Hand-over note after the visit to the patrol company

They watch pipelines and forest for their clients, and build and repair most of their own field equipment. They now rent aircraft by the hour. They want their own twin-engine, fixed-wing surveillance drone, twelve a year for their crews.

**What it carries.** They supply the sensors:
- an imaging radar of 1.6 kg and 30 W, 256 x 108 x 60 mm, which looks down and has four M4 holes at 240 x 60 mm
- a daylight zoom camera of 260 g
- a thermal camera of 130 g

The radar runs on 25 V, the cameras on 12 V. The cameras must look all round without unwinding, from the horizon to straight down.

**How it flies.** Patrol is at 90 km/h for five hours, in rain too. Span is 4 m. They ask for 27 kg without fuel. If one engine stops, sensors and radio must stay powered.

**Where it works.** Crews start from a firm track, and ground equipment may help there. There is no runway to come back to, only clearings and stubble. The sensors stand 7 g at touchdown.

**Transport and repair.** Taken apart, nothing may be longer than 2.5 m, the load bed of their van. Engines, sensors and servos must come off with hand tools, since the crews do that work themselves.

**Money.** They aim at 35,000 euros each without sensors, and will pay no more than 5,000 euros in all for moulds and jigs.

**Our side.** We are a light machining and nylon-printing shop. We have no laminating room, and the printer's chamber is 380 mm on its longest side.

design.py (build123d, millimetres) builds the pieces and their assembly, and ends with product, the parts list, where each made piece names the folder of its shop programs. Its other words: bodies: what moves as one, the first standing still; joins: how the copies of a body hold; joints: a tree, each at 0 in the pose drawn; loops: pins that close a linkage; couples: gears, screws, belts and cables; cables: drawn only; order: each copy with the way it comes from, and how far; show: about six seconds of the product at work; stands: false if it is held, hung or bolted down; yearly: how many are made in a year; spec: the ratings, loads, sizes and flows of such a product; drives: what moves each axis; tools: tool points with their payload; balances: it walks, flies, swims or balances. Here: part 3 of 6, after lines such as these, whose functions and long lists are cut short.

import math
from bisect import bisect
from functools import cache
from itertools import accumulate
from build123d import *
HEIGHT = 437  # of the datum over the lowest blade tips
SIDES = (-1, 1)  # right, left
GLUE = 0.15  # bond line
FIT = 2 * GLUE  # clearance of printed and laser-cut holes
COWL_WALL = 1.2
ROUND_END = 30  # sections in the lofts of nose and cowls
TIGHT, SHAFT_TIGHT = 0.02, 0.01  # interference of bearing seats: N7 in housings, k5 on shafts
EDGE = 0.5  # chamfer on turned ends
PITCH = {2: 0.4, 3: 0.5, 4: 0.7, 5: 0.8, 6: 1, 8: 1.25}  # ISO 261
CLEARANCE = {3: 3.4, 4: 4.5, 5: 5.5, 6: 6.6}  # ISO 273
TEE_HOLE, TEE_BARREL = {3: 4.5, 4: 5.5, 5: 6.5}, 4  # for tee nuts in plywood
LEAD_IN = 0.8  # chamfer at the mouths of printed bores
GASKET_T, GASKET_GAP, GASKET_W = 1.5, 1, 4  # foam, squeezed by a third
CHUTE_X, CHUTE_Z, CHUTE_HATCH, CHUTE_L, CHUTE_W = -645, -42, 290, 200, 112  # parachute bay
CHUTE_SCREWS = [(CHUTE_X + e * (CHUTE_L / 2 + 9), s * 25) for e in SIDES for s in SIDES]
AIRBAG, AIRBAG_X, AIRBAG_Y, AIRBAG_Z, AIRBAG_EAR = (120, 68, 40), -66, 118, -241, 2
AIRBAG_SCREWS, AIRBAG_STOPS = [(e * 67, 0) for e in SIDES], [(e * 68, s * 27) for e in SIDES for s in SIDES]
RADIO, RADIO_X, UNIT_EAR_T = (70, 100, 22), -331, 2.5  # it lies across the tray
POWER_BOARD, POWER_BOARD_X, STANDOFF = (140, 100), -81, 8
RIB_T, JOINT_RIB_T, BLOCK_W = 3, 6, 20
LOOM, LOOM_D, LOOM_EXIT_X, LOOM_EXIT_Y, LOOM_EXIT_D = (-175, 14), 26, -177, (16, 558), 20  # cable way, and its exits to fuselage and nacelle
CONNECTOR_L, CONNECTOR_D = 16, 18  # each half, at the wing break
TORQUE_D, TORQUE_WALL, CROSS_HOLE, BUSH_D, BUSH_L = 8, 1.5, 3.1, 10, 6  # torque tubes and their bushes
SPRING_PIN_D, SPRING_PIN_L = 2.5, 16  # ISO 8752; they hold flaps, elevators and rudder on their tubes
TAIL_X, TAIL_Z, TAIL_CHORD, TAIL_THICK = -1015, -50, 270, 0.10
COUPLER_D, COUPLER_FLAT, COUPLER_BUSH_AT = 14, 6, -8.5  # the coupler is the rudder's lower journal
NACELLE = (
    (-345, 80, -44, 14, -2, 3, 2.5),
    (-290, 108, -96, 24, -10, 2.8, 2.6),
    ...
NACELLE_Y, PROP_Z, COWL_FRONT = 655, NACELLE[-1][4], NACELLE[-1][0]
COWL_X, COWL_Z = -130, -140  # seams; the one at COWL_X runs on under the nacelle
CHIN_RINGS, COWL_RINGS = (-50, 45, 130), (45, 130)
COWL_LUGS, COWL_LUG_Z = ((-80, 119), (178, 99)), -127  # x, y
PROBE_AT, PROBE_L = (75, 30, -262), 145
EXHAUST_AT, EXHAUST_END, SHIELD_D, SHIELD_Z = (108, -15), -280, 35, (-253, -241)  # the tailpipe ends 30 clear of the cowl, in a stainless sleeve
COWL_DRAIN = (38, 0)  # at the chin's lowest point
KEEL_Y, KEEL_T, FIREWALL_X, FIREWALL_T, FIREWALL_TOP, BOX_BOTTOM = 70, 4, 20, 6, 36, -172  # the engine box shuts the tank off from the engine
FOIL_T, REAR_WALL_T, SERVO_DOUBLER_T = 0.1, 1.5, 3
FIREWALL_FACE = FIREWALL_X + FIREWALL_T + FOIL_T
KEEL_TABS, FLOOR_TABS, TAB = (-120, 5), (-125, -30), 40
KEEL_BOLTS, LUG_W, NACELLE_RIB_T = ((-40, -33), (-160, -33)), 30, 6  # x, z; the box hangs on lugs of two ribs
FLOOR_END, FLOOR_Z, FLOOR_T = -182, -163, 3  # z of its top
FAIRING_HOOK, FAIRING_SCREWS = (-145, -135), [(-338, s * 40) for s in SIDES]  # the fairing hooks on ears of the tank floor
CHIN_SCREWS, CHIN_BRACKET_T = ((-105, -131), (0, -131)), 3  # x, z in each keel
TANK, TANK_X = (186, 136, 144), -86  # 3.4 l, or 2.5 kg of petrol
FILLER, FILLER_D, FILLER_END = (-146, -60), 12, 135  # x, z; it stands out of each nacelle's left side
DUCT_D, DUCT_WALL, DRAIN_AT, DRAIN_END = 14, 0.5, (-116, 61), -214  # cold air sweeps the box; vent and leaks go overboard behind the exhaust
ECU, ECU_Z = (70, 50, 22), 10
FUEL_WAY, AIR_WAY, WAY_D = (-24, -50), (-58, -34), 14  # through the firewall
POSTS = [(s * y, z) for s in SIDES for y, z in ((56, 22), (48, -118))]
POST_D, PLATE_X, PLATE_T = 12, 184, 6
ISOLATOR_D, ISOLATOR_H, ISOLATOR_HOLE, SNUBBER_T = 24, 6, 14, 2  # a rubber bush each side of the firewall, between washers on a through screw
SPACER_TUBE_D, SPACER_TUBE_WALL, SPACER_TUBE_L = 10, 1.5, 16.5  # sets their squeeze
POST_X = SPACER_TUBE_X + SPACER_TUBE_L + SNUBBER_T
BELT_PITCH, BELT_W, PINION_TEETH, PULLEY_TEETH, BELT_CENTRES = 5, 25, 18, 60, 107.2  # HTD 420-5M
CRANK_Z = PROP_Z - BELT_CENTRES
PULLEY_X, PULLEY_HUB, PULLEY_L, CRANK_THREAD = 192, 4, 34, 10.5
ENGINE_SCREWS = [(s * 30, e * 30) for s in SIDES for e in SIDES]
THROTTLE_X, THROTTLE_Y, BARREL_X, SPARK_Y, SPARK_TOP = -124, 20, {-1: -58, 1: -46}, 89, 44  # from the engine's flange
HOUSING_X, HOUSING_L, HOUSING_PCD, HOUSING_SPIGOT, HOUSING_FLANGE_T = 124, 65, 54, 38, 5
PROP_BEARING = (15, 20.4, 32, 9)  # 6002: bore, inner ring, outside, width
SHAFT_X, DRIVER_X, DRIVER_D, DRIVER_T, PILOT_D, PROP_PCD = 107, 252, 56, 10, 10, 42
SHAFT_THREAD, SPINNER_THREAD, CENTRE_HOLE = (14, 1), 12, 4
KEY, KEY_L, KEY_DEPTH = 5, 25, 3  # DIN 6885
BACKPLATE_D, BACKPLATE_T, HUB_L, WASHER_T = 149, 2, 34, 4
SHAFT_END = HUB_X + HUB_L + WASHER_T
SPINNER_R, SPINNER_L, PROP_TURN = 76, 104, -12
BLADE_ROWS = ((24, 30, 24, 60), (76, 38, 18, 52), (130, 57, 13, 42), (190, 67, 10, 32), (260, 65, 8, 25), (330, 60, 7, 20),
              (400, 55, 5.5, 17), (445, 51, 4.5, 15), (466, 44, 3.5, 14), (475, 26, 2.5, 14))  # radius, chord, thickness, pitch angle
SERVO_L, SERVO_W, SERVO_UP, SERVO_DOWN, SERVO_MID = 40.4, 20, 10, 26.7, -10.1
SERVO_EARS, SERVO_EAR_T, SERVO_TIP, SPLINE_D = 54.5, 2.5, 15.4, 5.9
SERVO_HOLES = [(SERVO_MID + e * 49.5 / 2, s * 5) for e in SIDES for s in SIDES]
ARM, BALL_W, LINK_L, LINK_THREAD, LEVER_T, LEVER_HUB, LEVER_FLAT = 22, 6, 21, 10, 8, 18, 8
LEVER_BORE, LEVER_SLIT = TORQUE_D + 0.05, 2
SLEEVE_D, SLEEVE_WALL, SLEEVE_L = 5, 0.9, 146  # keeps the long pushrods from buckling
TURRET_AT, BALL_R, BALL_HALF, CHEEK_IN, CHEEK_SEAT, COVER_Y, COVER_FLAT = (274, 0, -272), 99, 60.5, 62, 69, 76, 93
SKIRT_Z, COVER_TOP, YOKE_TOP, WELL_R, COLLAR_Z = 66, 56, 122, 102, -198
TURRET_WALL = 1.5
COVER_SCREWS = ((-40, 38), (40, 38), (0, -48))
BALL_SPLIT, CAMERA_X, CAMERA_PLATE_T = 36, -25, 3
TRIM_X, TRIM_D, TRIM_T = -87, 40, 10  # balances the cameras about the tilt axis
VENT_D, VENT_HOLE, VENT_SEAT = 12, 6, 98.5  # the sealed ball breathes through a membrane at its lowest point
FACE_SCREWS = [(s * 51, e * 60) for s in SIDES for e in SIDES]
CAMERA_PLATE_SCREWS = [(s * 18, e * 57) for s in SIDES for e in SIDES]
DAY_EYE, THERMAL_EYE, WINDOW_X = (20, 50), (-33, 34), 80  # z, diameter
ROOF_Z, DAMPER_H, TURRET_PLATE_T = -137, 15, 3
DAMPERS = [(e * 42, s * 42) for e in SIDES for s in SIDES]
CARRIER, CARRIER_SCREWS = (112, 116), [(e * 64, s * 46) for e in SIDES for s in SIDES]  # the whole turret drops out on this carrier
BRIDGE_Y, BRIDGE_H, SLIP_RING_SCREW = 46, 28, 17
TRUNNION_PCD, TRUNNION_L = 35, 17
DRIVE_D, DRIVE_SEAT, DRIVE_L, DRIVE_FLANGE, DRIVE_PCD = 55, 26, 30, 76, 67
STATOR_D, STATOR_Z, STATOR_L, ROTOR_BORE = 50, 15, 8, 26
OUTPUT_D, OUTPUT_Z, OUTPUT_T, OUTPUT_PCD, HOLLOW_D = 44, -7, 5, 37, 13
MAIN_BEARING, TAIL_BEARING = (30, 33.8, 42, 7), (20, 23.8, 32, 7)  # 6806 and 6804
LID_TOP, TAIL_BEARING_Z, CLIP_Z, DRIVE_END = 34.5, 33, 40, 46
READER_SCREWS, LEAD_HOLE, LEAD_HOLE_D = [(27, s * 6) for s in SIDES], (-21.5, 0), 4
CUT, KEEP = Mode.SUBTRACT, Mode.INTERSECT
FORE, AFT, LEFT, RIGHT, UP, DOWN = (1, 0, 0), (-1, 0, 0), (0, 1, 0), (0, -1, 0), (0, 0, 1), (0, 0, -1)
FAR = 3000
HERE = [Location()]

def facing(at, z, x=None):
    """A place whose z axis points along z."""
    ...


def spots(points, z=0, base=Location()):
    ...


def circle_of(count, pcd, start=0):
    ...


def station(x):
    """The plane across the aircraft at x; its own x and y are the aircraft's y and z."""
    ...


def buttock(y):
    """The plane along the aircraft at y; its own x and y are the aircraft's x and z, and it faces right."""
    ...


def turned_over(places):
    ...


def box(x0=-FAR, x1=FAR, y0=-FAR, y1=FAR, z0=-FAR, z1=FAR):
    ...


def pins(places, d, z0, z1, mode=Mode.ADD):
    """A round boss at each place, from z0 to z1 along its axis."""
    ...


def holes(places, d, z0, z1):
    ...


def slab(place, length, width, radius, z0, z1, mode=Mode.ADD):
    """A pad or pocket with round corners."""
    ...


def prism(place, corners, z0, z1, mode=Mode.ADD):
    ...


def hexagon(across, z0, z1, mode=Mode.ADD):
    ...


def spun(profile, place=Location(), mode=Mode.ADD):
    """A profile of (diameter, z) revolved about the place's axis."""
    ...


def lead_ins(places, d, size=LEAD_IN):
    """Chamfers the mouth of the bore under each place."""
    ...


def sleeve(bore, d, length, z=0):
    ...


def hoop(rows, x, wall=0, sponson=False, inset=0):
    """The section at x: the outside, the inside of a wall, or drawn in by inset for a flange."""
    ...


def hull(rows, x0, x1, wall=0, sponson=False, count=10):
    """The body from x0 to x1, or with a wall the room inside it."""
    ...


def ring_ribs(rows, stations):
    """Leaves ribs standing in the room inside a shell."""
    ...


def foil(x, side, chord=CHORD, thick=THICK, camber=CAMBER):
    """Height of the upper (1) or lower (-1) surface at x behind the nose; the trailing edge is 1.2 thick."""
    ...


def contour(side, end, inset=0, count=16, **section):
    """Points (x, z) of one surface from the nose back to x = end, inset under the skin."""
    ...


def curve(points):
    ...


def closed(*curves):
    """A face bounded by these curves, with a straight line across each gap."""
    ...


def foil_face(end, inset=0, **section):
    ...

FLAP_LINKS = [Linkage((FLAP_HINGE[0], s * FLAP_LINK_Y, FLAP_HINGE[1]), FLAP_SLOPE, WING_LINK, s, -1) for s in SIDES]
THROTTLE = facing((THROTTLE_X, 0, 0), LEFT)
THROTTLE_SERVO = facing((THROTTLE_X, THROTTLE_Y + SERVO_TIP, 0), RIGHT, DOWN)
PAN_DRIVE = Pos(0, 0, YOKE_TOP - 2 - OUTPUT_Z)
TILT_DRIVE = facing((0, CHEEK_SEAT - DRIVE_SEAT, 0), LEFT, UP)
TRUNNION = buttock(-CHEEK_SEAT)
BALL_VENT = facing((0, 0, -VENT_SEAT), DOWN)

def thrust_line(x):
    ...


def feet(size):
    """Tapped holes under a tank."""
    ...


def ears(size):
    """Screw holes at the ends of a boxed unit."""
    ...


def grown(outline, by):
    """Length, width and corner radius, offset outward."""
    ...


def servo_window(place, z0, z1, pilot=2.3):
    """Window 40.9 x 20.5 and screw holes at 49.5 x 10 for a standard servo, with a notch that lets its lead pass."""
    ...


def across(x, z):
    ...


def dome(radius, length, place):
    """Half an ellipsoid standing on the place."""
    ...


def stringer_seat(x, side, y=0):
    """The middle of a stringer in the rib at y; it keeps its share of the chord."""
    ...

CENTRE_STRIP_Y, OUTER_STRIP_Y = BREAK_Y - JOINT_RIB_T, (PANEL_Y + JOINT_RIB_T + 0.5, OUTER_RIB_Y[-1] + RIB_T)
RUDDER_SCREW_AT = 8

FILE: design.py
def cowl_lugs():
    return [facing((x, s * y, COWL_LUG_Z), (0, s, 0)) for x, y in COWL_LUGS for s in SIDES]


def make_chin_cowl():
    keel = KEEL_Y + KEEL_T
    with BuildPart() as chin:
        add(hull(NACELLE, COWL_X, COWL_FRONT, count=ROUND_END))
        add(box(z1=COWL_Z), mode=KEEP)
        with BuildPart(mode=CUT):
            add(hull(NACELLE, COWL_X - 1, COWL_FRONT - 2, COWL_WALL, count=ROUND_END))
            add(box(x0=COWL_X + 2, z1=COWL_Z - 2.5), mode=KEEP)
            ring_ribs(NACELLE, CHIN_RINGS)
            holes(spots([EXHAUST_AT]), SHIELD_D + 4, -300, SHIELD_Z[1] - 1)
            for x, _ in CHIN_SCREWS:  # gussets under the brackets
                for s in SIDES:
                    prism(station(x), [(s * keel, COWL_Z), (s * 140, COWL_Z), (s * 140, COWL_Z - 28), (s * keel, COWL_Z - 7)], -1, 1, CUT)
        extrude(Pos(-1, 0, 0) * Face(hoop(NACELLE, COWL_X, inset=5)), amount=4, dir=FORE, mode=CUT)
        plan = [(COWL_X - 5, 103), (85, 103), (105, 116), (148, 114), (168, 88), (190, 72), (212, 30)]  # the flange stands back from the exhaust headers
        prism(Pos(0, 0, COWL_Z), plan + [(x, -y) for x, y in reversed(plan)], -3, 1, CUT)
        for x, z in CHIN_SCREWS:  # brackets, screwed to the keels from the side while the upper cowl is off
            add([box(x - 8, x + 8, s * keel, s * 105, COWL_Z - 3.5, COWL_Z) for s in SIDES])
            add([box(x - 8, x + 8, s * keel, s * (keel + CHIN_BRACKET_T), COWL_Z, z + 7) for s in SIDES])
            holes(across(x, z), CLEARANCE[4], -100, 100)
        add([box(x - 8, x + 8, s * (y - 8), s * y, COWL_Z - 2, COWL_LUG_Z + 7) for x, y in COWL_LUGS for s in SIDES])
        holes(cowl_lugs(), 5, -9, 1)
        holes(spots([EXHAUST_AT]), SHIELD_D + FIT, -300, -200)
        holes(spots([DRAIN_AT]), DUCT_D + 1, -300, -180)
        holes(spots([COWL_DRAIN]), 6, -300, -200)
        holes([Pos(PROBE_AT)], 7 + FIT, 0, 40)  # for the probe on the left, a drain on the right
    return chin.part


PROBE_AXIS = facing((PROBE_AT[0] - 30, *PROBE_AT[1:]), FORE, DOWN)
THERMISTOR_D = 2.5


def make_air_probe():
    """Air temperature probe under the left nacelle; its thermistor stands out of the tip."""
    with BuildPart() as probe:
        spun([(0, 0), (14, 2), (20, 20), (20, 60), (5, PROBE_L), (0, PROBE_L)], PROBE_AXIS)
        slab(Pos(PROBE_AT), 44, 11, 5, 0, 36)
        add(Pos(0, 0, -GLUE) * hull(NACELLE, COWL_X, COWL_FRONT, count=ROUND_END), mode=CUT)
        pins([Pos(PROBE_AT)], 7, 0, 34)
        spun([(0, 20), (14, 20), (14, 60), (THERMISTOR_D + FIT, PROBE_L - 20), (THERMISTOR_D + FIT, PROBE_L), (0, PROBE_L)], PROBE_AXIS, CUT)
        holes([Pos(PROBE_AT)], 4.5, 0, 34)
    return probe.part


def make_upper_cowl():
    gap = 0.6
    upper, lower = contour(1, COWL_X - 5, -gap), contour(-1, -60, -gap)
    mouth = closed(curve(upper[::-1]), curve(lower), Edge.make_line(lower[-1], (COWL_X - 5, lower[-1][1])))
    with BuildPart() as cowl:
        add(hull(NACELLE, COWL_X, COWL_FRONT, count=ROUND_END))
        add(box(z0=COWL_Z + 0.4), mode=KEEP)
        with BuildPart(mode=CUT):
            add(hull(NACELLE, COWL_X - 1, COWL_FRONT - 2, COWL_WALL, count=ROUND_END))
            holes(cowl_lugs(), 13, 0, 30)
            ring_ribs(NACELLE, COWL_RINGS)
        extrude(buttock(-200) * mouth, amount=400, dir=LEFT, mode=CUT)  # it slides on over the wing's nose
        add(box(x1=COWL_X + 18, z0=30), mode=CUT)
        holes([thrust_line(COWL_FRONT)], 116, -5, 1)
        for s in SIDES:  # cooling inlets
            slab(station(COWL_FRONT) * Pos(s * 48, CRANK_Z), 36, 62, 17, -50, 1, CUT)
        holes(spots([AIR_WAY], base=station(COWL_FRONT)), DUCT_D + 1, -20, 1)
        holes(cowl_lugs(), CLEARANCE[4], -1, 5)
        holes(cowl_lugs(), 8.5, 4, 30)
    return cowl.part


def make_keel():
    """Side of the engine box: it is bolted to a nacelle rib and carries the flap servo."""
    lower = contour(-1, -256, -FIT)
    nose, tail = lower[0][0], lower[-1][0]
    rim = Wire.make_polygon([lower[-1], (tail, -45), (-200, -76), (FLOOR_END, -90), (FLOOR_END, FLOOR_Z - 1), (FLOOR_END + 20, BOX_BOTTOM),
                             (FIREWALL_X, BOX_BOTTOM), (FIREWALL_X, FIREWALL_TOP), (nose, FIREWALL_TOP), lower[0]], close=False)
    with BuildPart() as keel:
        extrude(Face(Wire([curve(lower), *rim.edges()])), amount=KEEL_T, dir=UP)
        add([box(FIREWALL_X, FIREWALL_X + FIREWALL_T, z - TAB / 2, z + TAB / 2, 0, KEEL_T) for z in KEEL_TABS])
        add([box(x - TAB / 2 - 0.1, x + TAB / 2 + 0.1, FLOOR_Z - FLOOR_T - 0.1, FLOOR_Z + 0.1) for x in FLOOR_TABS], mode=CUT)
        holes(spots(KEEL_BOLTS), TEE_HOLE[5], 0, KEEL_T)
        holes(spots(CHIN_SCREWS), TEE_HOLE[4], 0, KEEL_T)
        holes(spots([FILLER]), FILLER_D + FIT, 0, KEEL_T)
        servo_window(buttock(NACELLE_Y - KEEL_Y).inverse() * FLAP_LINKS[1].servo, -KEEL_T, 0, pilot=2.2)
    return keel.part


def make_servo_doubler():
    """Bonded behind the keel, to give the flap servo's screws more wood."""
    with BuildPart() as doubler:
        slab(Pos(SERVO_MID, 0), SERVO_EARS + 10, SERVO_W + 10, 4, 0, SERVO_DOUBLER_T)
        servo_window(Location(), 0, SERVO_DOUBLER_T, pilot=2.2)
    return doubler.part


def firewall_sheet(thickness):
    with BuildPart() as sheet:
        slab(Pos(0, (BOX_BOTTOM + FIREWALL_TOP) / 2), 2 * (KEEL_Y + KEEL_T + 7), FIREWALL_TOP - BOX_BOTTOM, 7, 0, thickness)
        holes(spots(POSTS), ISOLATOR_HOLE, 0, thickness)
        holes(spots(ears(ECU), base=Pos(0, ECU_Z)), TEE_HOLE[3], 0, thickness)
        holes(spots([FUEL_WAY]), WAY_D, 0, thickness)
        holes(spots([AIR_WAY]), DUCT_D + FIT, 0, thickness)
    return sheet.part


def make_firewall():
    with BuildPart() as wall:
        add(firewall_sheet(FIREWALL_T))
        add([box(s * (KEEL_Y - GLUE), s * (KEEL_Y + KEEL_T + GLUE), z - TAB / 2 - 0.1, z + TAB / 2 + 0.1) for s in SIDES for z in KEEL_TABS], mode=CUT)
    return wall.part


def make_firewall_facing():
    return firewall_sheet(FOIL_T)


def make_firewall_grommet():
    """Closed round fuel hose and pump lead with firewall sealant."""
    with BuildPart() as grommet:
        add(sleeve(WAY_D - 4, WAY_D, FIREWALL_T, -FIREWALL_T))
        add(sleeve(WAY_D - 4, WAY_D + 5, 1.5))
    return grommet.part


def make_tank_floor():
    outside = KEEL_Y + KEEL_T
    with BuildPart() as floor:
        add(box(FLOOR_END, FIREWALL_X, -KEEL_Y, KEEL_Y, 0, FLOOR_T))
        add([box(x - TAB / 2, x + TAB / 2, -outside, outside, 0, FLOOR_T) for x in FLOOR_TABS])
        add(box(*FAIRING_HOOK, -outside - 18, outside + 18, 0, FLOOR_T))
        holes(spots(feet(TANK), base=Pos(TANK_X, 0)), CLEARANCE[5], 0, FLOOR_T)
        holes(spots([DRAIN_AT]), DUCT_D + FIT, 0, FLOOR_T)
    return floor.part


def make_tank_wall():
    """Closes the back of the engine box, up to the wing."""
    with BuildPart() as wall:
        add(box(-KEEL_Y, KEEL_Y, FLOOR_Z, foil(FLOOR_END + REAR_WALL_T, -1) - FIT, 0, REAR_WALL_T))
    return wall.part


def make_blast_tube():
    return sleeve(DUCT_D - 2 * DUCT_WALL, DUCT_D, COWL_FRONT - FIREWALL_X)


def make_drain_tube():
    return sleeve(DUCT_D - 2 * DUCT_WALL, DUCT_D, FLOOR_Z - DRAIN_END)


def make_exhaust_shield():
    """Cowl air blows out between this sleeve and the tailpipe."""
    return sleeve(SHIELD_D - 2 * DUCT_WALL, SHIELD_D, SHIELD_Z[1] - SHIELD_Z[0])


def make_fuelling_valve():
    end = FILLER_END - TANK[1] / 2
    with BuildPart() as valve:
        spun([(0, -8), (10, -8), (10, 0), (FILLER_D, 0), (FILLER_D, end - 10), (FILLER_D + 6, end - 10), (FILLER_D + 6, end - 1), (FILLER_D + 4, end), (0, end)])
        hexagon(8, end - 5, end, CUT)
    return valve.part


def make_keel_plug():
    with BuildPart() as plug:
        spun([(0, -KEEL_T), (FILLER_D + 0.5, -KEEL_T), (FILLER_D + 0.5, 0), (FILLER_D + 5, 0), (FILLER_D + 4, 1.5), (0, 1.5)])
    return plug.part


TANK_PORT = facing((FILLER[0] - TANK_X, TANK[1] / 2, FILLER[1] - FLOOR_Z), LEFT)


def make_fuel_tank():
    length, width, high = TANK
    with BuildPart() as tank:
        Box(length, width, high, align=(Align.CENTER, Align.CENTER, Align.MIN))
        fillet(tank.edges(), 10)
        with BuildPart(mode=CUT) as room:
            with Locations((0, 0, high / 2)):
                Box(length - 3, width - 3, high - 3)
            fillet(room.edges(), 8.5)
            holes(spots(feet(TANK)), 12, 0, 12)
            holes([TANK_PORT], 18, -8, 0)
        holes(spots(feet(TANK)), 5, 0, 10)
        outlet = [station(length / 2) * Pos(FUEL_WAY[0], FUEL_WAY[1] - FLOOR_Z - 1.5)]
        pins(outlet, 6, -1, 8)
        holes(outlet, 3, -3, 8)
        holes([TANK_PORT], 10, -9, 0)
        pins(spots([DRAIN_AT], base=Pos(-TANK_X, -3)), 4, -12, 1)  # its vent's standpipe ends in the drain tube
    return tank.part


# ---------------------------------------------------------------- power unit

def make_engine():
    """Flat twin about its crankshaft, behind its mounting flange."""
    crank, tailpipe = station(0), spots([EXHAUST_AT], base=Pos(-PLATE_X, 0, 0))
    with BuildPart() as engine:
        slab(crank, 72, 72, 6, -9, 0)
        spun([(0, -8), (46, -8), (60, -22), (60, -84), (66, -84), (66, -108), (26, -108), (26, -137), (0, -137)], crank)  # crankcase, generator, intake
        spun([(0, -112), (40, -112), (50, -104), (50, -22), (40, -14), (0, -14)], crank * Pos(0, -78))  # silencer
        for s in SIDES:
            x = BARREL_X[s]
            barrel = facing((x, 0, 0), (0, s, 0))
            fins = [p for k in range(36, 80, 5) for p in ((38, k), (54, k), (54, k + 2), (38, k + 2))]
            spun([(0, 15), (38, 15), *fins, (38, 82), (0, 82)], barrel)
            slab(barrel, 46, 46, 8, 81, 98)
            slab(barrel, 22, 38, 6, 98, 106)  # rocker cover
            pins([Pos(x, s * SPARK_Y, 0)], 12, 0, SPARK_TOP)  # spark plug cap
            pins([Pos(x, s * SPARK_Y, 0)], 13, -84, 0)  # exhaust header
            pins([facing((x, 0, -78), (0, s, 0))], 11, 0, SPARK_Y)
        pins(tailpipe, 16, EXHAUST_END - CRANK_Z, -90)
        holes(tailpipe, 13, EXHAUST_END - CRANK_Z, -100)
        slab(THROTTLE_SERVO * Pos(SERVO_MID, 5), SERVO_EARS + 6, SERVO_W + 18, 3, SERVO_EAR_T, SERVO_EAR_T + 5)  # servo bracket
        servo_window(THROTTLE_SERVO, 0, SERVO_UP, pilot=3)
        holes([crank], 16, -138, -112)
        holes([THROTTLE], 5.1, -15, 15)
        holes([crank], 12.1, -30, 1)
        holes(spots(ENGINE_SCREWS, base=crank), 5, -9, 0)
    return engine.part


def make_crankshaft():
    nose = PULLEY_X - PLATE_X
    end = nose + PULLEY_L + CRANK_THREAD
    with BuildPart() as shaft:
        spun([(0, -30), (12, -30), (12, nose), (10, nose), (10, nose + PULLEY_L - 1), (8, nose + PULLEY_L - 1), (8, end), (0, end)])
        add(box(0, 6.2, -1.5, 1.5, nose + 6, nose + 26))  # its key
    return shaft.part


def make_throttle_spindle():
    with BuildPart() as spindle:
        spun([(0, -15), (8, -15), (8, -13.2), (5, -13.2), (5, 13.2), (11, 13.2), (11, THROTTLE_Y + 3.3), (SPLINE_D, THROTTLE_Y + 3.3), (SPLINE_D, THROTTLE_Y), (0, THROTTLE_Y)])
        pins([station(0)], 15.7, -0.4, 0.4)  # butterfly
    return spindle.part


def make_engine_plate():
    with BuildPart() as plate:
        with BuildSketch() as outline:
            (wide, top), (y, bottom) = POSTS[2:]
            half = [(y + 10, bottom - 10), (y + 10, bottom + 8), (40, bottom + 26), (40, top - 30), (wide + 10, top - 8), (wide + 10, top + 8), (20, PROP_Z + 32)]
            Polygon(*half, *[(-a, b) for a, b in reversed(half)], align=None)
            fillet(outline.vertices(), 7)
            with Locations(*[(a, CRANK_Z + b) for a, b in ENGINE_SCREWS]):  # slots to tension the belt
                SlotCenterToCenter(3, 5.5, rotation=90, mode=CUT)
            with Locations((0, -19)):
                RectangleRounded(56, 36, 12, mode=CUT)
        extrude(amount=PLATE_T)
        holes(spots([(0, PROP_Z)]), HOUSING_SPIGOT + FIT, 0, PLATE_T)
        holes(spots([(0, CRANK_Z)]), 42, 0, PLATE_T)
        holes(spots(POSTS), CLEARANCE[6], 0, PLATE_T)
        holes(spots(HOUSING_SCREWS, base=Pos(0, PROP_Z)), 4, 0, PLATE_T)
    return plate.part


POST_L, POST_THREAD = PLATE_X - POST_X, 20
TOMMY_D, TOMMY_HOLE = 4, facing((POST_D / 2, 0, POST_L / 2), FORE)  # a bar holds the post here while its screws are tightened
HOUSING_SCREWS, PROP_SCREWS = circle_of(4, HOUSING_PCD, 45), circle_of(6, PROP_PCD)
HOUSING_SEAT = PLATE_X - HOUSING_X
HOUSING_BACK = HOUSING_SEAT - HOUSING_FLANGE_T


def blind_thread(place, d, depth):
    """A tapped hole down from the place, with its tap drill 3 pitches deeper."""
    core, end = d - PITCH[d], -depth - 3 * PITCH[d]
    spun([(0, 0), (d, 0), (d, -depth), (core, -depth), (core, end), (0, end - 0.3 * core)], place, CUT)


def make_engine_post():
    with BuildPart() as post:
        pins(HERE, POST_D, 0, POST_L)
        chamfer(post.edges().filter_by(GeomType.CIRCLE), EDGE)
        for end in (Pos(0, 0, POST_L), Rot(180, 0, 0)):
            blind_thread(end, 6, POST_THREAD)
        holes([TOMMY_HOLE], TOMMY_D, -POST_D, 0)
    return post.part


# Turned profiles are (diameter, z), in rising z
HOUSING_OUT = [(39, 0), (40, 0.5), (40, HOUSING_BACK), (63, HOUSING_BACK), (64, HOUSING_BACK + EDGE), (64, HOUSING_SEAT),
               (HOUSING_SPIGOT, HOUSING_SEAT), (HOUSING_SPIGOT, HOUSING_L - 0.5), (HOUSING_SPIGOT - 1, HOUSING_L)]
BEARING_SEAT = [(33, 0), (PROP_BEARING[2] - TIGHT, 0.5), (PROP_BEARING[2] - TIGHT, PROP_BEARING[3]), (28.5, PROP_BEARING[3])]
HOUSING_IN = BEARING_SEAT + [(d, HOUSING_L - z) for d, z in reversed(BEARING_SEAT)]

SHOULDER_X = PULLEY_X + PULLEY_L
SHAFT_OUT = [(d, x - SHAFT_X) for d, x in (
    (12.4, SHAFT_X), (14, SHAFT_X + 0.8), (14, HOUSING_X + 2), (15, HOUSING_X + 2.5), (15, SHOULDER_X), (24, SHOULDER_X), (24, DRIVER_X - DRIVER_T - 2),
    (28, DRIVER_X - DRIVER_T), (DRIVER_D - 1, DRIVER_X - DRIVER_T), (DRIVER_D, DRIVER_X - DRIVER_T + 0.5), (DRIVER_D, DRIVER_X),
    (PILOT_D - 0.04, DRIVER_X), (PILOT_D - 0.04, SHAFT_END - 1.5), (PILOT_D - 1, SHAFT_END - 1))]
KEY_X = PULLEY_X + PULLEY_L / 2
SPACER_BORE, SPACER_D = PROP_BEARING[0] + 0.2, 20
BEARING_GAP, PULLEY_GAP = HOUSING_L - 2 * PROP_BEARING[3], PULLEY_X - HOUSING_X - HOUSING_L


def make_bearing_housing():
    with BuildPart() as housing:
        spun(HOUSING_OUT + HOUSING_IN[::-1])
        holes(spots(HOUSING_SCREWS, HOUSING_BACK), CLEARANCE[4], 0, HOUSING_FLANGE_T)
    return housing.part


def make_propeller_shaft():
    length = SHAFT_OUT[-1][1]
    with BuildPart() as shaft:
        spun([(0, CENTRE_HOLE * math.sin(math.pi / 3)), (CENTRE_HOLE, 0), *SHAFT_OUT, (0, length)])
        with BuildSketch(Plane(facing((PROP_BEARING[0] / 2 - KEY_DEPTH, 0, KEY_X - SHAFT_X), FORE, UP))):
            SlotOverall(KEY_L, KEY)
        extrude(amount=KEY, mode=CUT)
        holes(spots(PROP_SCREWS, DRIVER_X - SHAFT_X), 5, -DRIVER_T, 0)
        blind_thread(Pos(0, 0, length), 5, SPINNER_THREAD)
    return shaft.part


def make_bearing_spacer():
    return sleeve(SPACER_BORE, SPACER_D, BEARING_GAP)


def make_pulley_spacer():
    return sleeve(SPACER_BORE, SPACER_D, PULLEY_GAP)


def make_key():
    with BuildPart() as key:
        with BuildSketch():
            SlotOverall(KEY_L, KEY)
        extrude(amount=KEY)
    return key.part


def pulley_radius(teeth):
    return teeth * BELT_PITCH / (2 * math.pi) - 0.57


def pulley(teeth, bore, key, key_top):
    r = pulley_radius(teeth)
    with BuildPart() as wheel:
        with BuildSketch(Plane.XY.offset(PULLEY_HUB)):
            Circle(r)
            with PolarLocations(r - 0.6, teeth):
                Circle(1.55, mode=CUT)
        extrude(amount=PULLEY_L - PULLEY_HUB)
        pins(HERE, bore + 13, 0, PULLEY_HUB)
        if teeth == PINION_TEETH:  # its flanges guide the belt
            pins([Pos(0, 0, PULLEY_HUB), Pos(0, 0, PULLEY_L - 1.5)], 2 * r + 5, 0, 1.5)
        else:  # webbed, and open so that the belt slides on
            add([sleeve(bore + 13, 2 * r - 12, 12, z) for z in (PULLEY_HUB, PULLEY_L - 12)], mode=CUT)
        holes(HERE, bore + 0.02, 0, PULLEY_L)
        add(box(0, key_top, -key / 2, key / 2), mode=CUT)
    return wheel.part


def make_pinion_pulley():
    return pulley(PINION_TEETH, 10, 3, 6.4)


def make_propeller_pulley():
    return pulley(PULLEY_TEETH, PROP_BEARING[0], KEY, 9.8)


def make_belt():
    """Its back, without the teeth"""
    large, small = pulley_radius(PULLEY_TEETH), pulley_radius(PINION_TEETH)
    sine = (large - small) / BELT_CENTRES
    cosine = math.sqrt(1 - sine ** 2)
    with BuildPart() as belt:
        for lift, mode in ((1.7, Mode.ADD), (0.03, CUT)):
            a, b = large + lift, small + lift
            over = Edge.make_three_point_arc((a * cosine, -a * sine), (0, a), (-a * cosine, -a * sine))
            under = Edge.make_three_point_arc((-b * cosine, -BELT_CENTRES - b * sine), (0, -BELT_CENTRES - b), (b * cosine, -BELT_CENTRES - b * sine))
            extrude(closed(over, under), amount=BELT_W, dir=UP, mode=mode)
    return belt.part


def propeller_disc(d, thickness):
    with BuildPart() as disc:
        add(sleeve(PILOT_D + 0.2, d, thickness))
        holes(spots(PROP_SCREWS), CLEARANCE[5], 0, thickness)
    return disc.part


def make_spinner_backplate():
    with BuildPart() as plate:
        add(propeller_disc(BACKPLATE_D, BACKPLATE_T))
        holes(spots(circle_of(6, 102)), 30, 0, BACKPLATE_T)
    return plate.part


def make_propeller_washer():
    return propeller_disc(DRIVER_D, WASHER_T)


BLADE_TURNS = [Rot(0, 0, 120 * k) for k in range(3)]


def make_propeller():
    sections = []
    for radius, chord, thick, angle in BLADE_ROWS:
        plane = facing((0, -radius, HUB_L / 2), RIGHT) * Rot(0, 0, angle) * Pos(0.45 * chord, 0)
        sections.append((plane * foil_face(-chord, chord=chord, thick=thick / chord, camber=0.03, count=7)).outer_wire())
    blade = Solid.make_loft(sections)
    with BuildPart() as propeller:
        pins(HERE, 66, 0, HUB_L)
        add([turn * blade for turn in BLADE_TURNS])
        holes(HERE, PILOT_D, 0, HUB_L)
        holes(spots(PROP_SCREWS), 5.2, 0, HUB_L)
    return propeller.part


SPINNER_SEAT = SHAFT_END - DRIVER_X + 4


def make_spinner():
    skirt = SPINNER_L - SPINNER_R
    with BuildPart() as spinner:
        pins(HERE, 2 * SPINNER_R, 0, skirt)
        add(dome(SPINNER_R, SPINNER_R + 1, Pos(0, 0, skirt)))
        with BuildPart(mode=CUT):
            pins(HERE, BACKPLATE_D + FIT, 0, skirt)
            add(dome(BACKPLATE_D / 2 + 0.15, SPINNER_R - 0.4, Pos(0, 0, skirt)))
            add(sleeve(BACKPLATE_D - 4, 2 * SPINNER_R, 3, BACKPLATE_T), mode=CUT)  # ledge on the backplate
            holes(HERE, 16, SHAFT_END - DRIVER_X, 2 * SPINNER_L)
        for turn in BLADE_TURNS:
            slab(turn * buttock(-50), 38, 2 * (BACKPLATE_T + HUB_L + 2), 12, 0, 40, CUT)
        holes(HERE, CLEARANCE[5], 0, SPINNER_SEAT)
        holes(HERE, 10, SPINNER_SEAT, 2 * SPINNER_L)
    return spinner.part


# ---------------------------------------------------------------- turret

MOUNT_SCREWS, LID_SCREWS = circle_of(4, DRIVE_PCD, 45), circle_of(2, DRIVE_PCD, 90)
OUTPUT_SCREWS, OUTPUT_DOWELS = circle_of(4, OUTPUT_PCD, 45), circle_of(2, OUTPUT_PCD)
TRUNNION_SCREWS, JACKING_HOLES = circle_of(4, TRUNNION_PCD, 45), circle_of(2, TRUNNION_PCD)
FLANGE_SCREW_HEAD = 18  # one countersunk M8 through the hollow shaft draws the ball on to flange and dowels
DRIVE_HOUSING_OUT = [(DRIVE_D - 1, 0), (DRIVE_D, 0.5), (DRIVE_D, DRIVE_SEAT), (DRIVE_FLANGE, DRIVE_SEAT), (DRIVE_FLANGE, DRIVE_L - 0.5), (DRIVE_FLANGE - 1, DRIVE_L)]
DRIVE_HOUSING_IN = [(43, 0), (42 - TIGHT, 0.5), (42 - TIGHT, 7), (39, 7), (39, 9), (48, 9), (48, STATOR_Z), (STATOR_D + 0.05, STATOR_Z), (STATOR_D + 0.05, DRIVE_L - 0.5), (STATOR_D + 1, DRIVE_L)]
DRIVE_LID_OUT = [(STATOR_D - 1, DRIVE_L - 2), (STATOR_D, DRIVE_L - 1.5), (STATOR_D, DRIVE_L), (DRIVE_FLANGE, DRIVE_L), (DRIVE_FLANGE, LID_TOP - 0.5),
                 (DRIVE_FLANGE - 1, LID_TOP), (38, LID_TOP), (38, CLIP_Z - 0.5), (37, CLIP_Z)]
DRIVE_LID_IN = [(29, DRIVE_L - 2), (29, TAIL_BEARING_Z), (32 - TIGHT, TAIL_BEARING_Z), (32 - TIGHT, CLIP_Z - 0.5), (33, CLIP_Z)]
DRIVE_SHAFT_OUT = [(OUTPUT_D - 1, OUTPUT_Z), (OUTPUT_D, OUTPUT_Z + 0.5), (OUTPUT_D, OUTPUT_Z + OUTPUT_T), (32.5, OUTPUT_Z + OUTPUT_T), (32.5, 0), (30 + SHAFT_TIGHT, 0), (30 + SHAFT_TIGHT, 8),
                   (29, 9), (29, STATOR_Z - 2), (ROTOR_BORE - 0.04, STATOR_Z - 2), (ROTOR_BORE - 0.04, 25), (23, 27), (23, TAIL_BEARING_Z), (20, TAIL_BEARING_Z),
                   (20, DRIVE_END - 0.5), (19, DRIVE_END)]
CLIP_GROOVE = (19, 1.3)  # DIN 471, 20 mm
TRUNNION_OUT = [(19, -TRUNNION_L), (20 + SHAFT_TIGHT, 0.5 - TRUNNION_L), (20 + SHAFT_TIGHT, 7 - TRUNNION_L), (23, 7 - TRUNNION_L), (23, 0), (OUTPUT_D, 0), (OUTPUT_D, 3.5), (OUTPUT_D - 1, 4)]


def make_drive_housing():
    with BuildPart() as housing:
        spun(DRIVE_HOUSING_OUT + DRIVE_HOUSING_IN[::-1])
        holes(spots(MOUNT_SCREWS), CLEARANCE[3], DRIVE_SEAT, DRIVE_L)
        holes(spots(LID_SCREWS), 3, DRIVE_SEAT, DRIVE_L)
    return housing.part


def make_drive_lid():
    with BuildPart() as lid:
        spun(DRIVE_LID_OUT + DRIVE_LID_IN[::-1])
        holes(spots(MOUNT_SCREWS + LID_SCREWS), CLEARANCE[3], DRIVE_L, LID_TOP)
        holes(spots(READER_SCREWS), 2, DRIVE_L, LID_TOP)
        holes(spots([LEAD_HOLE]), LEAD_HOLE_D, DRIVE_L - 2, LID_TOP)
    return lid.part


def make_drive_shaft():
    with BuildPart() as shaft:
        spun([(HOLLOW_D, OUTPUT_Z), *DRIVE_SHAFT_OUT, (HOLLOW_D, DRIVE_END)])
        add(sleeve(CLIP_GROOVE[0], 22, CLIP_GROOVE[1], CLIP_Z), mode=CUT)
        holes(spots(OUTPUT_SCREWS + OUTPUT_DOWELS, OUTPUT_Z), 3, 0, OUTPUT_T)
        lead_ins([Pos(0, 0, DRIVE_END)], HOLLOW_D, (FLANGE_SCREW_HEAD - HOLLOW_D) / 2)
    return shaft.part


def make_trunnion():
    with BuildPart() as trunnion:
        spun([(HOLLOW_D, -TRUNNION_L), *TRUNNION_OUT, (HOLLOW_D, 4)])
        holes(spots(TRUNNION_SCREWS), CLEARANCE[3], 0, 4)
        holes(spots(JACKING_HOLES), 3, 0, 4)  # two screws in here draw it out of its bearing
    return trunnion.part


def make_stator():
    with BuildPart() as stator:
        add(sleeve(35, STATOR_D, STATOR_L))
        add(sleeve(37.6, 46.8, STATOR_L + 8, -4))  # windings
        with Locations((0, 0, -4), (0, 0, STATOR_L + 4)), PolarLocations(21, 18):
            Box(7, 0.8, 6, mode=CUT)
    return stator.part


def make_rotor():
    with BuildPart() as rotor:
        add(sleeve(ROTOR_BORE, 33.8, STATOR_L + 4, -2))
        with Locations((0, 0, STATOR_L / 2)), PolarLocations(16.9, 20):
            Box(4, 0.5, STATOR_L + 4, mode=CUT)  # between the magnets
    return rotor.part


def make_lead_grommet():
    with BuildPart() as grommet:
        spun([(2.8, DRIVE_L - 2.4), (LEAD_HOLE_D, DRIVE_L - 2.4), (LEAD_HOLE_D, LID_TOP), (4.8, LID_TOP), (4.8, LID_TOP + 0.6), (2.8, LID_TOP + 0.6)])
    return grommet.part


def make_circlip():
    with BuildPart() as clip:
        add(sleeve(CLIP_GROOVE[0], 23.6, 1.2))
        add(box(0, 20, -1.5, 1.5), mode=CUT)
    return clip.part


def make_encoder_reader():
    with BuildPart() as reader:
        add(box(20, 31, -9, 9, 0, 4))
        add(box(20, 24, -9, 9, 0, 12))
        add(box(16, 24, -5, 5, 8, 12))
        holes(spots(READER_SCREWS), 2.2, 0, 4)
    return reader.part


def make_slip_ring_body():
    with BuildPart() as body:
        spun([(8.1, 0), (44, 0), (44, 2.4), (22, 2.4), (22, 28), (0, 28), (0, 12), (8.1, 12)])
        holes(spots(circle_of(2, 2 * SLIP_RING_SCREW, 90)), CLEARANCE[3], 0, 3)
    return body.part


def make_slip_ring_rotor():
    # Its rubber sleeve is drawn as squeezed in the hollow shaft
    with BuildPart() as rotor:
        spun([(0, -16), (HOLLOW_D, -16), (HOLLOW_D, -0.5), (8, -0.5), (8, 12), (0, 12)])
    return rotor.part


BRIDGE_SCREWS = [(0, s * BRIDGE_Y) for s in SIDES]


def make_slip_ring_bridge():
    with BuildPart() as bridge:
        half = [(BRIDGE_Y - 6.5, BRIDGE_H - 7), (BRIDGE_Y - 6.5, 0), (BRIDGE_Y + 6, 0), (BRIDGE_Y + 6, 12), (BRIDGE_Y - 3, BRIDGE_H)]
        prism(station(0), half + [(-y, z) for y, z in reversed(half)], -11, 11)
        holes(HERE, HOLLOW_D + 2, 0, BRIDGE_H)
        holes(spots(circle_of(2, 2 * SLIP_RING_SCREW, 90)), 2.3, 0, BRIDGE_H)
        holes(spots(BRIDGE_SCREWS), 2.3, 0, 9)
    return bridge.part


def make_turret_carrier():
    """Carries the dampers. It plugs into the roof of the well from below, and is screwed from above."""
    screws = spots(CARRIER_SCREWS)
    with BuildPart() as carrier:
        slab(Location(), *grown((*CARRIER, 10), -FIT), -3, 0)
        chamfer(carrier.edges().group_by(Axis.Z)[-1], LEAD_IN)
        slab(Location(), CARRIER[0] + 30, CARRIER[1] + 8, 12, -6, -3)
        slab(Location(), *grown((*CARRIER, 10), -4), -7, -3, CUT)
        pins(screws, 10, -9, -3)
        holes(screws, 5, -9, -3)
        holes(HERE, DRIVE_D + 10, -3, 0)
        holes(spots(DAMPERS), 4.4, -3, 0)
    return carrier.part


def make_turret_plate():
    with BuildPart() as plate:
        slab(Location(), 102, 106, 9, 0, TURRET_PLATE_T)
        holes(HERE, DRIVE_D + FIT, 0, TURRET_PLATE_T)
        holes(spots(DAMPERS), CLEARANCE[4], 0, TURRET_PLATE_T)
        holes(spots(BRIDGE_SCREWS), CLEARANCE[3], 0, TURRET_PLATE_T)
        holes(spots(MOUNT_SCREWS), 3, 0, TURRET_PLATE_T)
    return plate.part


def globe(radius):
    """A sphere whose poles lie on the tilt axis."""
    return facing((0, 0, 0), LEFT, AFT) * Solid.make_sphere(radius, angle1=-90)


@cache
def capsule(inset):
    """The outside of the yoke: a drum with a round end and two flats."""
    r = BALL_R - inset
    with BuildPart() as body:
        with BuildSketch(Plane.XZ):
            with BuildLine():
                Polyline((r, 0), (r, YOKE_TOP - inset), (0, YOKE_TOP - inset), (0, -r))
                CenterArc((0, 0), r, 270, 90)
            make_face()
        revolve(axis=Axis.Z)
        add(box(y0=inset - COVER_FLAT, y1=COVER_FLAT - inset), mode=KEEP)
    return body.part


def fork(grow):
    """Cuts the room that the ball swings in."""
    between = box(y0=-CHEEK_IN - grow, y1=CHEEK_IN + grow)
    add(between & box(z1=SKIRT_Z + grow), mode=CUT)
    add(between & globe(BALL_R + 2 + grow), mode=CUT)


def cheek(s):
    """The seat of a cheek cover, with z outward and y up."""
    return facing((0, s * COVER_Y, 0), (0, s, 0), (-s, 0, 0))


def make_yoke():
    cover_screws = [p for s in SIDES for p in spots(COVER_SCREWS, base=cheek(s))]
    flange = PAN_DRIVE * Pos(0, 0, OUTPUT_Z)
    wall = CHEEK_SEAT - CHEEK_IN
    with BuildPart() as yoke:
        add(capsule(0))
        fork(0)
        with BuildPart(mode=CUT):
            add(capsule(TURRET_WALL))
            fork(2.5)
            holes(HERE, 54, 0, YOKE_TOP)
        add([box(y0=s * COVER_Y, y1=s * FAR, z1=COVER_TOP) for s in SIDES], mode=CUT)
        pins([TILT_DRIVE], DRIVE_FLANGE + 2, DRIVE_SEAT - wall, DRIVE_SEAT)
        pins([TRUNNION], OUTPUT_D + 2, -wall, 0)
        pins(cover_screws, 8, CHEEK_IN - COVER_Y, 0)
        holes(cover_screws, 2.3, -10, 0)
        holes([TILT_DRIVE], DRIVE_D + FIT, DRIVE_SEAT - wall, DRIVE_SEAT)
        holes([TRUNNION], 23.3, -wall, 0)
        holes(spots(MOUNT_SCREWS, DRIVE_SEAT, TILT_DRIVE) + spots(TRUNNION_SCREWS, base=TRUNNION), 4, -wall, 0)
        holes([flange], OUTPUT_D + FIT, 0, 3)
        holes([flange], HOLLOW_D, -12, 0)
        holes(across(0, YOKE_TOP - 12), 11, -30, 30)  # wires to both cheeks
        holes(spots(OUTPUT_DOWELS, base=flange), 3 + FIT, -6, 0)
        holes(spots(OUTPUT_SCREWS, base=flange), CLEARANCE[3], -8, 0)
        holes(spots(OUTPUT_SCREWS, base=flange), 6.4, -30, -7)
    return yoke.part


def make_cheek_cover():
    screws = spots(COVER_SCREWS, base=cheek(1))
    with BuildPart() as cover:
        add(capsule(0))
        add(box(y0=COVER_Y, z1=COVER_TOP - 0.4), mode=KEEP)
        with BuildPart(mode=CUT):
            add(capsule(TURRET_WALL))
            holes(screws, 9.5, -1, 30)
        with BuildSketch(Plane(cheek(1)).offset(COVER_FLAT - COVER_Y)):  # raised panel
            with Locations((0, 12)):
                RectangleRounded(48, 72, 18)
        extrude(amount=1.5)
        holes(screws, 3.2, -1, 3)
        holes(screws, 6.2, 2.5, 30)
    return cover.part


def ball(inset):
    return globe(BALL_R - inset) & box(y0=inset - BALL_HALF, y1=BALL_HALF - inset)


def ball_joint(inset, z0, z1, mode):
    """The outline of the ball where it is parted, drawn in by inset and clear of the screws."""
    with BuildSketch(Plane(station(BALL_SPLIT + z0))) as outline:
        Circle(math.sqrt(BALL_R ** 2 - BALL_SPLIT ** 2) - inset)
        Rectangle(2 * (BALL_HALF - inset), 2 * BALL_R, mode=KEEP)
        if mode == CUT:
            with Locations(*FACE_SCREWS):
                Circle(8, mode=CUT)
    extrude(outline.sketch, amount=z1 - z0, dir=FORE, mode=mode)


def make_ball_body():
    face_screws = spots(FACE_SCREWS, base=station(BALL_SPLIT))
    plate_screws = spots(CAMERA_PLATE_SCREWS, base=station(CAMERA_X))
    flange = TILT_DRIVE * Pos(0, 0, OUTPUT_Z)
    with BuildPart() as body:
        add(ball(0))
        add(box(x0=BALL_SPLIT), mode=CUT)
        with BuildPart(mode=CUT):
            add(ball(TURRET_WALL))
            add(box(x0=BALL_SPLIT - 3), mode=CUT)
            holes([TILT_DRIVE], DRIVE_D + 7, OUTPUT_Z - 7, 30)
            holes([TRUNNION], 40, -TRUNNION_L - 2, 0)
            holes(plate_screws, 8, -80, 0)
            holes(face_screws, 8, -11, 0)
            holes([station(TRIM_X)], 18, -20, 0)
            holes([BALL_VENT], VENT_D + 2, -4, 0)
        ball_joint(7, -4, 1, CUT)
        holes([TILT_DRIVE], DRIVE_D + 3, OUTPUT_Z + 4, 30)
        holes([flange], OUTPUT_D + FIT, 0, OUTPUT_T)
        holes(spots(OUTPUT_DOWELS, base=flange), 3 + FIT, -5.5, 0)
        pins([flange], 18, -8, -6)
        holes([flange], 9, -9, 0)
        holes([TRUNNION], TAIL_BEARING[2] + FIT, -TRUNNION_L, 0)  # the bearing is bonded in, lined up on a mandrel
        holes([TRUNNION], 29, -TRUNNION_L - 3, 0)
        pins(face_screws, 6, 0, GASKET_GAP)  # stops that set the gasket's squeeze
        holes(face_screws + plate_screws, 2.3, -9, GASKET_GAP)
        holes([station(TRIM_X)], 5, -9, 0)
        holes([BALL_VENT], VENT_D + FIT, 0, 2)
        holes([BALL_VENT], VENT_HOLE + FIT, -5, 0)
    return body.part


def make_ball_face():
    joint = BALL_SPLIT + GASKET_GAP
    screws = spots(FACE_SCREWS, base=station(joint))
    eyes = [([station(WINDOW_X) * Pos(0, z)], d) for z, d in (DAY_EYE, THERMAL_EYE)]
    with BuildPart() as face:
        add(ball(0))
        add(box(x1=joint), mode=CUT)
        with BuildPart(mode=CUT):
            add(ball(TURRET_WALL))
            add(box(x1=joint + 3), mode=CUT)
            holes(screws, 9.5, 0, 60)
            for eye, d in eyes:
                holes(eye, d + 5, -2.5, 30)
        ball_joint(7, 0, GASKET_GAP + 4, CUT)
        for eye, d in eyes:
            holes(eye, d + 1, 0, 30)
            holes(eye, d - 8, -4, 1)
        holes(screws, 3.2, -1, 3)
        holes(screws, 6.2, 2.5, 60)
    return face.part


def make_ball_gasket():
    with BuildPart() as gasket:
        ball_joint(0.5, 0, GASKET_T, Mode.ADD)
        ball_joint(7, 0, GASKET_T, CUT)
        holes(spots(FACE_SCREWS, base=station(BALL_SPLIT)), 6 + FIT, 0, GASKET_T)
    return gasket.part


def make_ball_vent():
    with BuildPart() as vent:
        spun([(0, -4), (VENT_HOLE, -4), (VENT_HOLE, 0), (VENT_D, 0), (VENT_D, 3), (VENT_D - 3, 4.5), (0, 4.5)])
    return vent.part


def make_trim_weight():
    return sleeve(CLEARANCE[4], TRIM_D, TRIM_T)


CAMERA_FEET = [(s * 12, 0) for s in SIDES]
CAMERA_SCREWS = [(y, eye[0]) for eye in (DAY_EYE, THERMAL_EYE) for y, _ in CAMERA_FEET]


def make_camera_plate():
    with BuildPart() as plate:
        slab(Location(), 50, 128, 6, 0, CAMERA_PLATE_T)
        holes(spots(CAMERA_PLATE_SCREWS + CAMERA_SCREWS), CLEARANCE[3], 0, CAMERA_PLATE_T)
    return plate.part


def camera(width, height, length, lens):
    reach = WINDOW_X - CAMERA_X - CAMERA_PLATE_T - 5
    with BuildPart() as unit:
        slab(Location(), width, height, 3, 0, length)
        spun([(0, length), (lens - 4, length), (lens - 4, reach - 14), (lens, reach - 12), (lens, reach), (lens - 5, reach), (lens - 7, reach - 2), (0, reach - 1)])
        holes(spots(CAMERA_FEET), 3, 0, 7)
    return unit.part


def make_day_camera():
    return camera(50, 56, 72, 44)


def make_thermal_camera():
    return camera(36, 36, 48, 30)


# ---------------------------------------------------------------- servos, links and boxed units

def make_servo():
    with BuildPart() as case:
        slab(Pos(SERVO_MID, 0), SERVO_L, SERVO_W, 1, -SERVO_DOWN, SERVO_UP)
        slab(Pos(SERVO_MID, 0), SERVO_EARS, SERVO_W, 1.6, 0, SERVO_EAR_T)
        pins(HERE, 13, SERVO_UP, SERVO_UP + 1.6)
        pins(spots([(-8, 0)]), 10, SERVO_UP, SERVO_UP + 1.6)
        holes(HERE, SPLINE_D + 0.1, SERVO_UP - 4, SERVO_TIP)
        holes(spots(SERVO_HOLES), 3.2, 0, SERVO_EAR_T)  # with its eyelets in
    return case.part


def make_servo_spline():
    with BuildPart() as spline:
        pins(HERE, SPLINE_D, SERVO_UP - 4, SERVO_TIP)  # 25 teeth
        holes(HERE, 3, SERVO_TIP - 5, SERVO_TIP)
    return spline.part


def make_servo_arm():
    with BuildPart() as arm:
        with BuildSketch():
            with Locations((ARM / 2, 0)):
                SlotCenterToCenter(ARM, 8)
        extrude(amount=-4)
        pins(HERE, 12, -5.3, 0)
        holes(HERE, SPLINE_D, -6, -2)
        holes(HERE, 3.2, -2, 0)
        holes(spots([(ARM, 0)]), 3, -4, 0)
    return arm.part


COUPLER_PIN = SERVO_TIP + 4 + RUDDER_SCREW_AT


def make_bush(length=BUSH_L, shaft=TORQUE_D):
    with BuildPart() as bush:
        add(sleeve(shaft + 0.08, shaft + BUSH_D - TORQUE_D + 0.04, length))
        chamfer(bush.edges().filter_by(GeomType.CIRCLE), 0.3)
    return bush.part


def make_end_bush():
    with BuildPart() as bush:
        add(sleeve(TORQUE_D + 0.08, BUSH_D + 0.04, 4.5, -4.5))
        add(sleeve(TORQUE_D + 0.08, 15, 1))
        lead_ins([Pos(0, 0, 1)], TORQUE_D + 0.08, EDGE)
    return bush.part


def make_rudder_coupler():
    """Like a lever's, its cross screw passes through the post and draws the slit socket tight on it."""
    seat, end, screw = COUPLER_PIN - RUDDER_SCREW_AT, COUPLER_PIN + 4, [facing((0, 0, COUPLER_PIN), FORE)]
    with BuildPart() as coupler:
        spun([(SPLINE_D, SERVO_TIP - 3.3), (COUPLER_D, SERVO_TIP - 3.3), (COUPLER_D, end), (LEVER_BORE, end), (LEVER_BORE, seat), (0, seat), (0, SERVO_TIP), (SPLINE_D, SERVO_TIP)])
        add([box(-0.5, 0.5, z0=seat), box(x0=COUPLER_FLAT, z0=COUPLER_PIN - 3.5)], mode=CUT)
        holes(screw, 3, -8, 0)
        holes(screw, CROSS_HOLE, 0, 8)
    return coupler.part


def make_ball_link():
    with BuildPart() as link:
        pins(HERE, 11, -2, 2)
        spun([(0, 4.5), (3.8, 4.5), (5.5, 9), (5.5, LINK_L), (3, LINK_L), (3, LINK_L - LINK_THREAD), (0, LINK_L - LINK_THREAD)], station(0))
        Sphere(4, mode=CUT)
    return link.part


def make_link_ball():
    with BuildPart() as pivot:
        Sphere(3.97)
        add(box(z0=-BALL_W / 2, z1=BALL_W / 2), mode=KEEP)
        holes(HERE, 3.05, -BALL_W, BALL_W)
    return pivot.part


ROD_START = LINK_L - LINK_THREAD + 1.5


def make_pushrod_sleeve():
    return sleeve(SLEEVE_D - 2 * SLEEVE_WALL, SLEEVE_D, SLEEVE_L)


def boxed_unit(size):
    """A cased unit with a row of sockets on its lid, and an ear at each end."""
    length, width, high = size
    with BuildPart() as unit:
        slab(Location(), length, width, 4, 0, high)
        with Locations((0, 0, high)), GridLocations(length / 5, 1, 4, 1):
            Box(6, width / 2, 6, mode=CUT)
        slab(Location(), length + 18, 10, 4, 0, UNIT_EAR_T)
        holes(spots(ears(size)), CLEARANCE[3], 0, UNIT_EAR_T)
    return unit.part


def block_unit(length, width, high):
    with BuildPart() as unit:
        slab(Location(), length, width, 3, 0, high)
    return unit.part


def make_parachute():
    with BuildPart() as canister:
        slab(Location(), CHUTE_L, CHUTE_W, 12, -78, 0)
        slab(Location(), CHUTE_L + 32, CHUTE_W, 12, 0, 2)
        slab(Location(), CHUTE_L - 8, CHUTE_W - 12, 12, 2, 8)
        holes(spots(CHUTE_SCREWS, base=Pos(-CHUTE_X, 0)), 3.9, 0, 2)
    return canister.part


def make_airbag():
    """Packed in its case, with its blower."""
    length, width, high = AIRBAG
    with BuildPart() as pack:
        slab(Location(), length, width, 8, -AIRBAG_EAR - 2, high)
        slab(Location(), length + 26, 24, 5, -AIRBAG_EAR, 0)
        holes(spots(AIRBAG_SCREWS), 3.9, -AIRBAG_EAR, 0)
    return pack.part


def make_loom_grommet():
    d = LOOM_EXIT_D
    with BuildPart() as grommet:
        spun([(d - 5, -2), (d + 5, -2), (d + 5, 0), (d + 0.1, 0), (d + 0.1, 1), (d + 2, 1), (d - 1, 2.5), (d - 5, 2.5)])
    return grommet.part


def make_isolator():
    with BuildPart() as bush:
        add(sleeve(SPACER_TUBE_D, ISOLATOR_D, ISOLATOR_H))
        add(sleeve(SPACER_TUBE_D, ISOLATOR_HOLE, FIREWALL_T / 2, -FIREWALL_T / 2))
    return bush.part


def make_isolator_sleeve():
    return sleeve(SPACER_TUBE_D - 2 * SPACER_TUBE_WALL, SPACER_TUBE_D, SPACER_TUBE_L)


def make_isolator_washer():
    """Wider than the firewall's hole, so that the engine stays on if the rubber fails."""
    return sleeve(CLEARANCE[6], ISOLATOR_D, SNUBBER_T)


def make_damper():
    top = DAMPER_H
    with BuildPart() as mount:
        spun([(0, -10), (4, -10), (4, 0), (15, 0), (15, 1.5), (13.5, top / 2), (15, top - 1.5), (15, top), (4, top), (4, top + 10), (0, top + 10)])
    return mount.part


def make_break_socket():
    """Floats in a rubber mount, and its mouth gathers the plug from 2 off centre."""
    with BuildPart() as socket:
        spun([(16.4, 0), (CONNECTOR_D, 0), (CONNECTOR_D, 12), (8, CONNECTOR_L), (0, CONNECTOR_L), (0, 9), (14, 9), (14, 2)])
    return socket.part


def make_break_plug():
    with BuildPart() as plug:
        spun([(0, -9), (12, -9), (13.8, -8), (13.8, 0), (LOOM_D - 0.2, 0), (LOOM_D - 0.2, JOINT_RIB_T), (CONNECTOR_D, JOINT_RIB_T), (CONNECTOR_D, 12), (8, CONNECTOR_L), (0, CONNECTOR_L)])
    return plug.part


def make_standoff():
    return nut(3, 5.5, STANDOFF)


def make_ignition_switch():
    with BuildPart() as switch:
        slab(Location(), 13, 12, 1, -12, 0)
        spun([(0, 0), (6, 0), (6, 7), (2.6, 7), (3.2, 15), (0, 15.5)])
    return switch.part


# ---------------------------------------------------------------- standard parts

def cap_screw(d, length):
    head, key = {2: (3.8, 1.5), 3: (5.5, 2.5), 4: (7, 3), 5: (8.5, 4), 6: (10, 5)}[d]
    with BuildPart() as screw:
        spun([(0, -length), (0.76 * d, -length), (d, 0.12 * d - length), (d, 0), (head, 0), (head, 0.9 * d), (head - 0.2 * d, d), (0, d)])
        hexagon(key, 0.45 * d, d, CUT)
    return screw.part


def button_screw(d, length):
    head, high = 1.9 * d, 0.55 * d
    with BuildPart() as screw:
        spun([(0, -length), (0.76 * d, -length), (d, 0.12 * d - length), (d, 0), (head, 0), (head, 0.15 * high), (0.85 * head, 0.6 * high), (0.5 * head, high), (0, high)])
        hexagon(0.6 * d, 0.25 * high, high, CUT)
    return screw.part


def tapping_screw(d, length):
    head, high = 1.9 * d, 0.83 * d
    with BuildPart() as screw:
        spun([(0, -length), (0.2 * d, -length), (d, 0.8 * d - length), (d, 0), (head, 0), (head, 0.58 * high), (0.65 * head, high), (0, high)])
        hexagon(0.7 * d, 0.45 * high, high, CUT)
    return screw.part


def countersunk_screw(d, length):
    head = 2.24 * d
    with BuildPart() as screw:
        spun([(0, -length), (0.8 * d, -length), (d, 0.1 * d - length), (d, (d - head) / 2), (head, 0), (0, 0)])
        hexagon(0.625 * d, -0.4 * d, 0, CUT)
    return screw.part


def tee_nut(d):
    # Its prongs are left off
    with BuildPart() as part:
        add(sleeve(d, TEE_HOLE[d] + 0.04, TEE_BARREL, -TEE_BARREL))
        add(sleeve(d, 3 * d + 2, 1))
    return part.part


def nut(d, across_flats, high, collar=0):
    with BuildPart() as part:
        hexagon(across_flats, 0, high)
        if collar:
            spun([(0, high), (0.94 * across_flats, high), (0.8 * across_flats, high + collar), (0, high + collar)])
        holes(HERE, d, 0, high + collar)
    return part.part


def make_spring_pin():
    with BuildPart() as pin:
        Cylinder(SPRING_PIN_D / 2, SPRING_PIN_L)
        chamfer(pin.edges().filter_by(GeomType.CIRCLE), 0.25)
        holes(HERE, SPRING_PIN_D - 1, -SPRING_PIN_L, SPRING_PIN_L)
        add(box(x0=0, y0=-0.15, y1=0.15), mode=CUT)
    return pin.part


def insert(d, length):
    return sleeve(d, d + 1, length, -length)


def rod(d, z0, z1):
    with BuildPart() as part:
        pins(HERE, d, z0, z1)
    return part.part


def inner_ring(size):
    return sleeve(size[0], size[1], size[3])


def outer_ring(size):
    bore, inner, outer, width = size
    shield = outer - (inner - bore)
    with BuildPart() as ring:
        spun([(inner + 0.1, 0.3), (shield, 0.3), (shield, 0), (outer, 0), (outer, width), (shield, width), (shield, width - 0.3), (inner + 0.1, width - 0.3)])
    return ring.part


# ---------------------------------------------------------------- where each copy lies, right side first

def each(bases, places):
    return [base * place for base in bases for place in places]


def by_side(pairs):
    return [place for side in zip(*pairs) for place in side]


def rib_pair(y, thickness):
    return [buttock(-y), buttock(y + thickness)]


def outward(at, y):
    return [facing((at[0], s * y, at[1]), (0, s, 0)) for s in SIDES]


def tail_pair(y):
    return [Pos(TAIL_X, -y, TAIL_Z) * Rot(180, 0, 0), Pos(TAIL_X, y, TAIL_Z)]


def on_posts(x):
    return each(NACELLES, spots(POSTS, base=station(x)))


def astride_firewall(x0, x1):
    """Places on the posts that face aft at x0 and forward at x1."""
    return each(NACELLES, turned_over(spots(POSTS, base=station(x0))) + spots(POSTS, base=station(x1)))


def on_keels(points, y):
    return each(NACELLES, [place for at in points for place in outward(at, y)])


def along_outer_wing(s, x, side):
    root, tip = (buttock(s * y) * stringer_seat(x, side, y) for y in OUTER_STRIP_Y)
    way = (tip.position - root.position).normalized()
    return facing(root.position, tuple(way), tuple(Plane(root).y_dir.cross(way)))


def on_shaft(x, places=HERE):
    return each(each(NACELLES, [thrust_line(x) * Rot(0, 0, PROP_TURN)]), places)


ALOFT = Pos(0, 0, HEIGHT)
NACELLES = [Pos(0, s * NACELLE_Y, 0) for s in SIDES]
ECU_SEAT = station(FIREWALL_FACE) * Pos(0, ECU_Z)
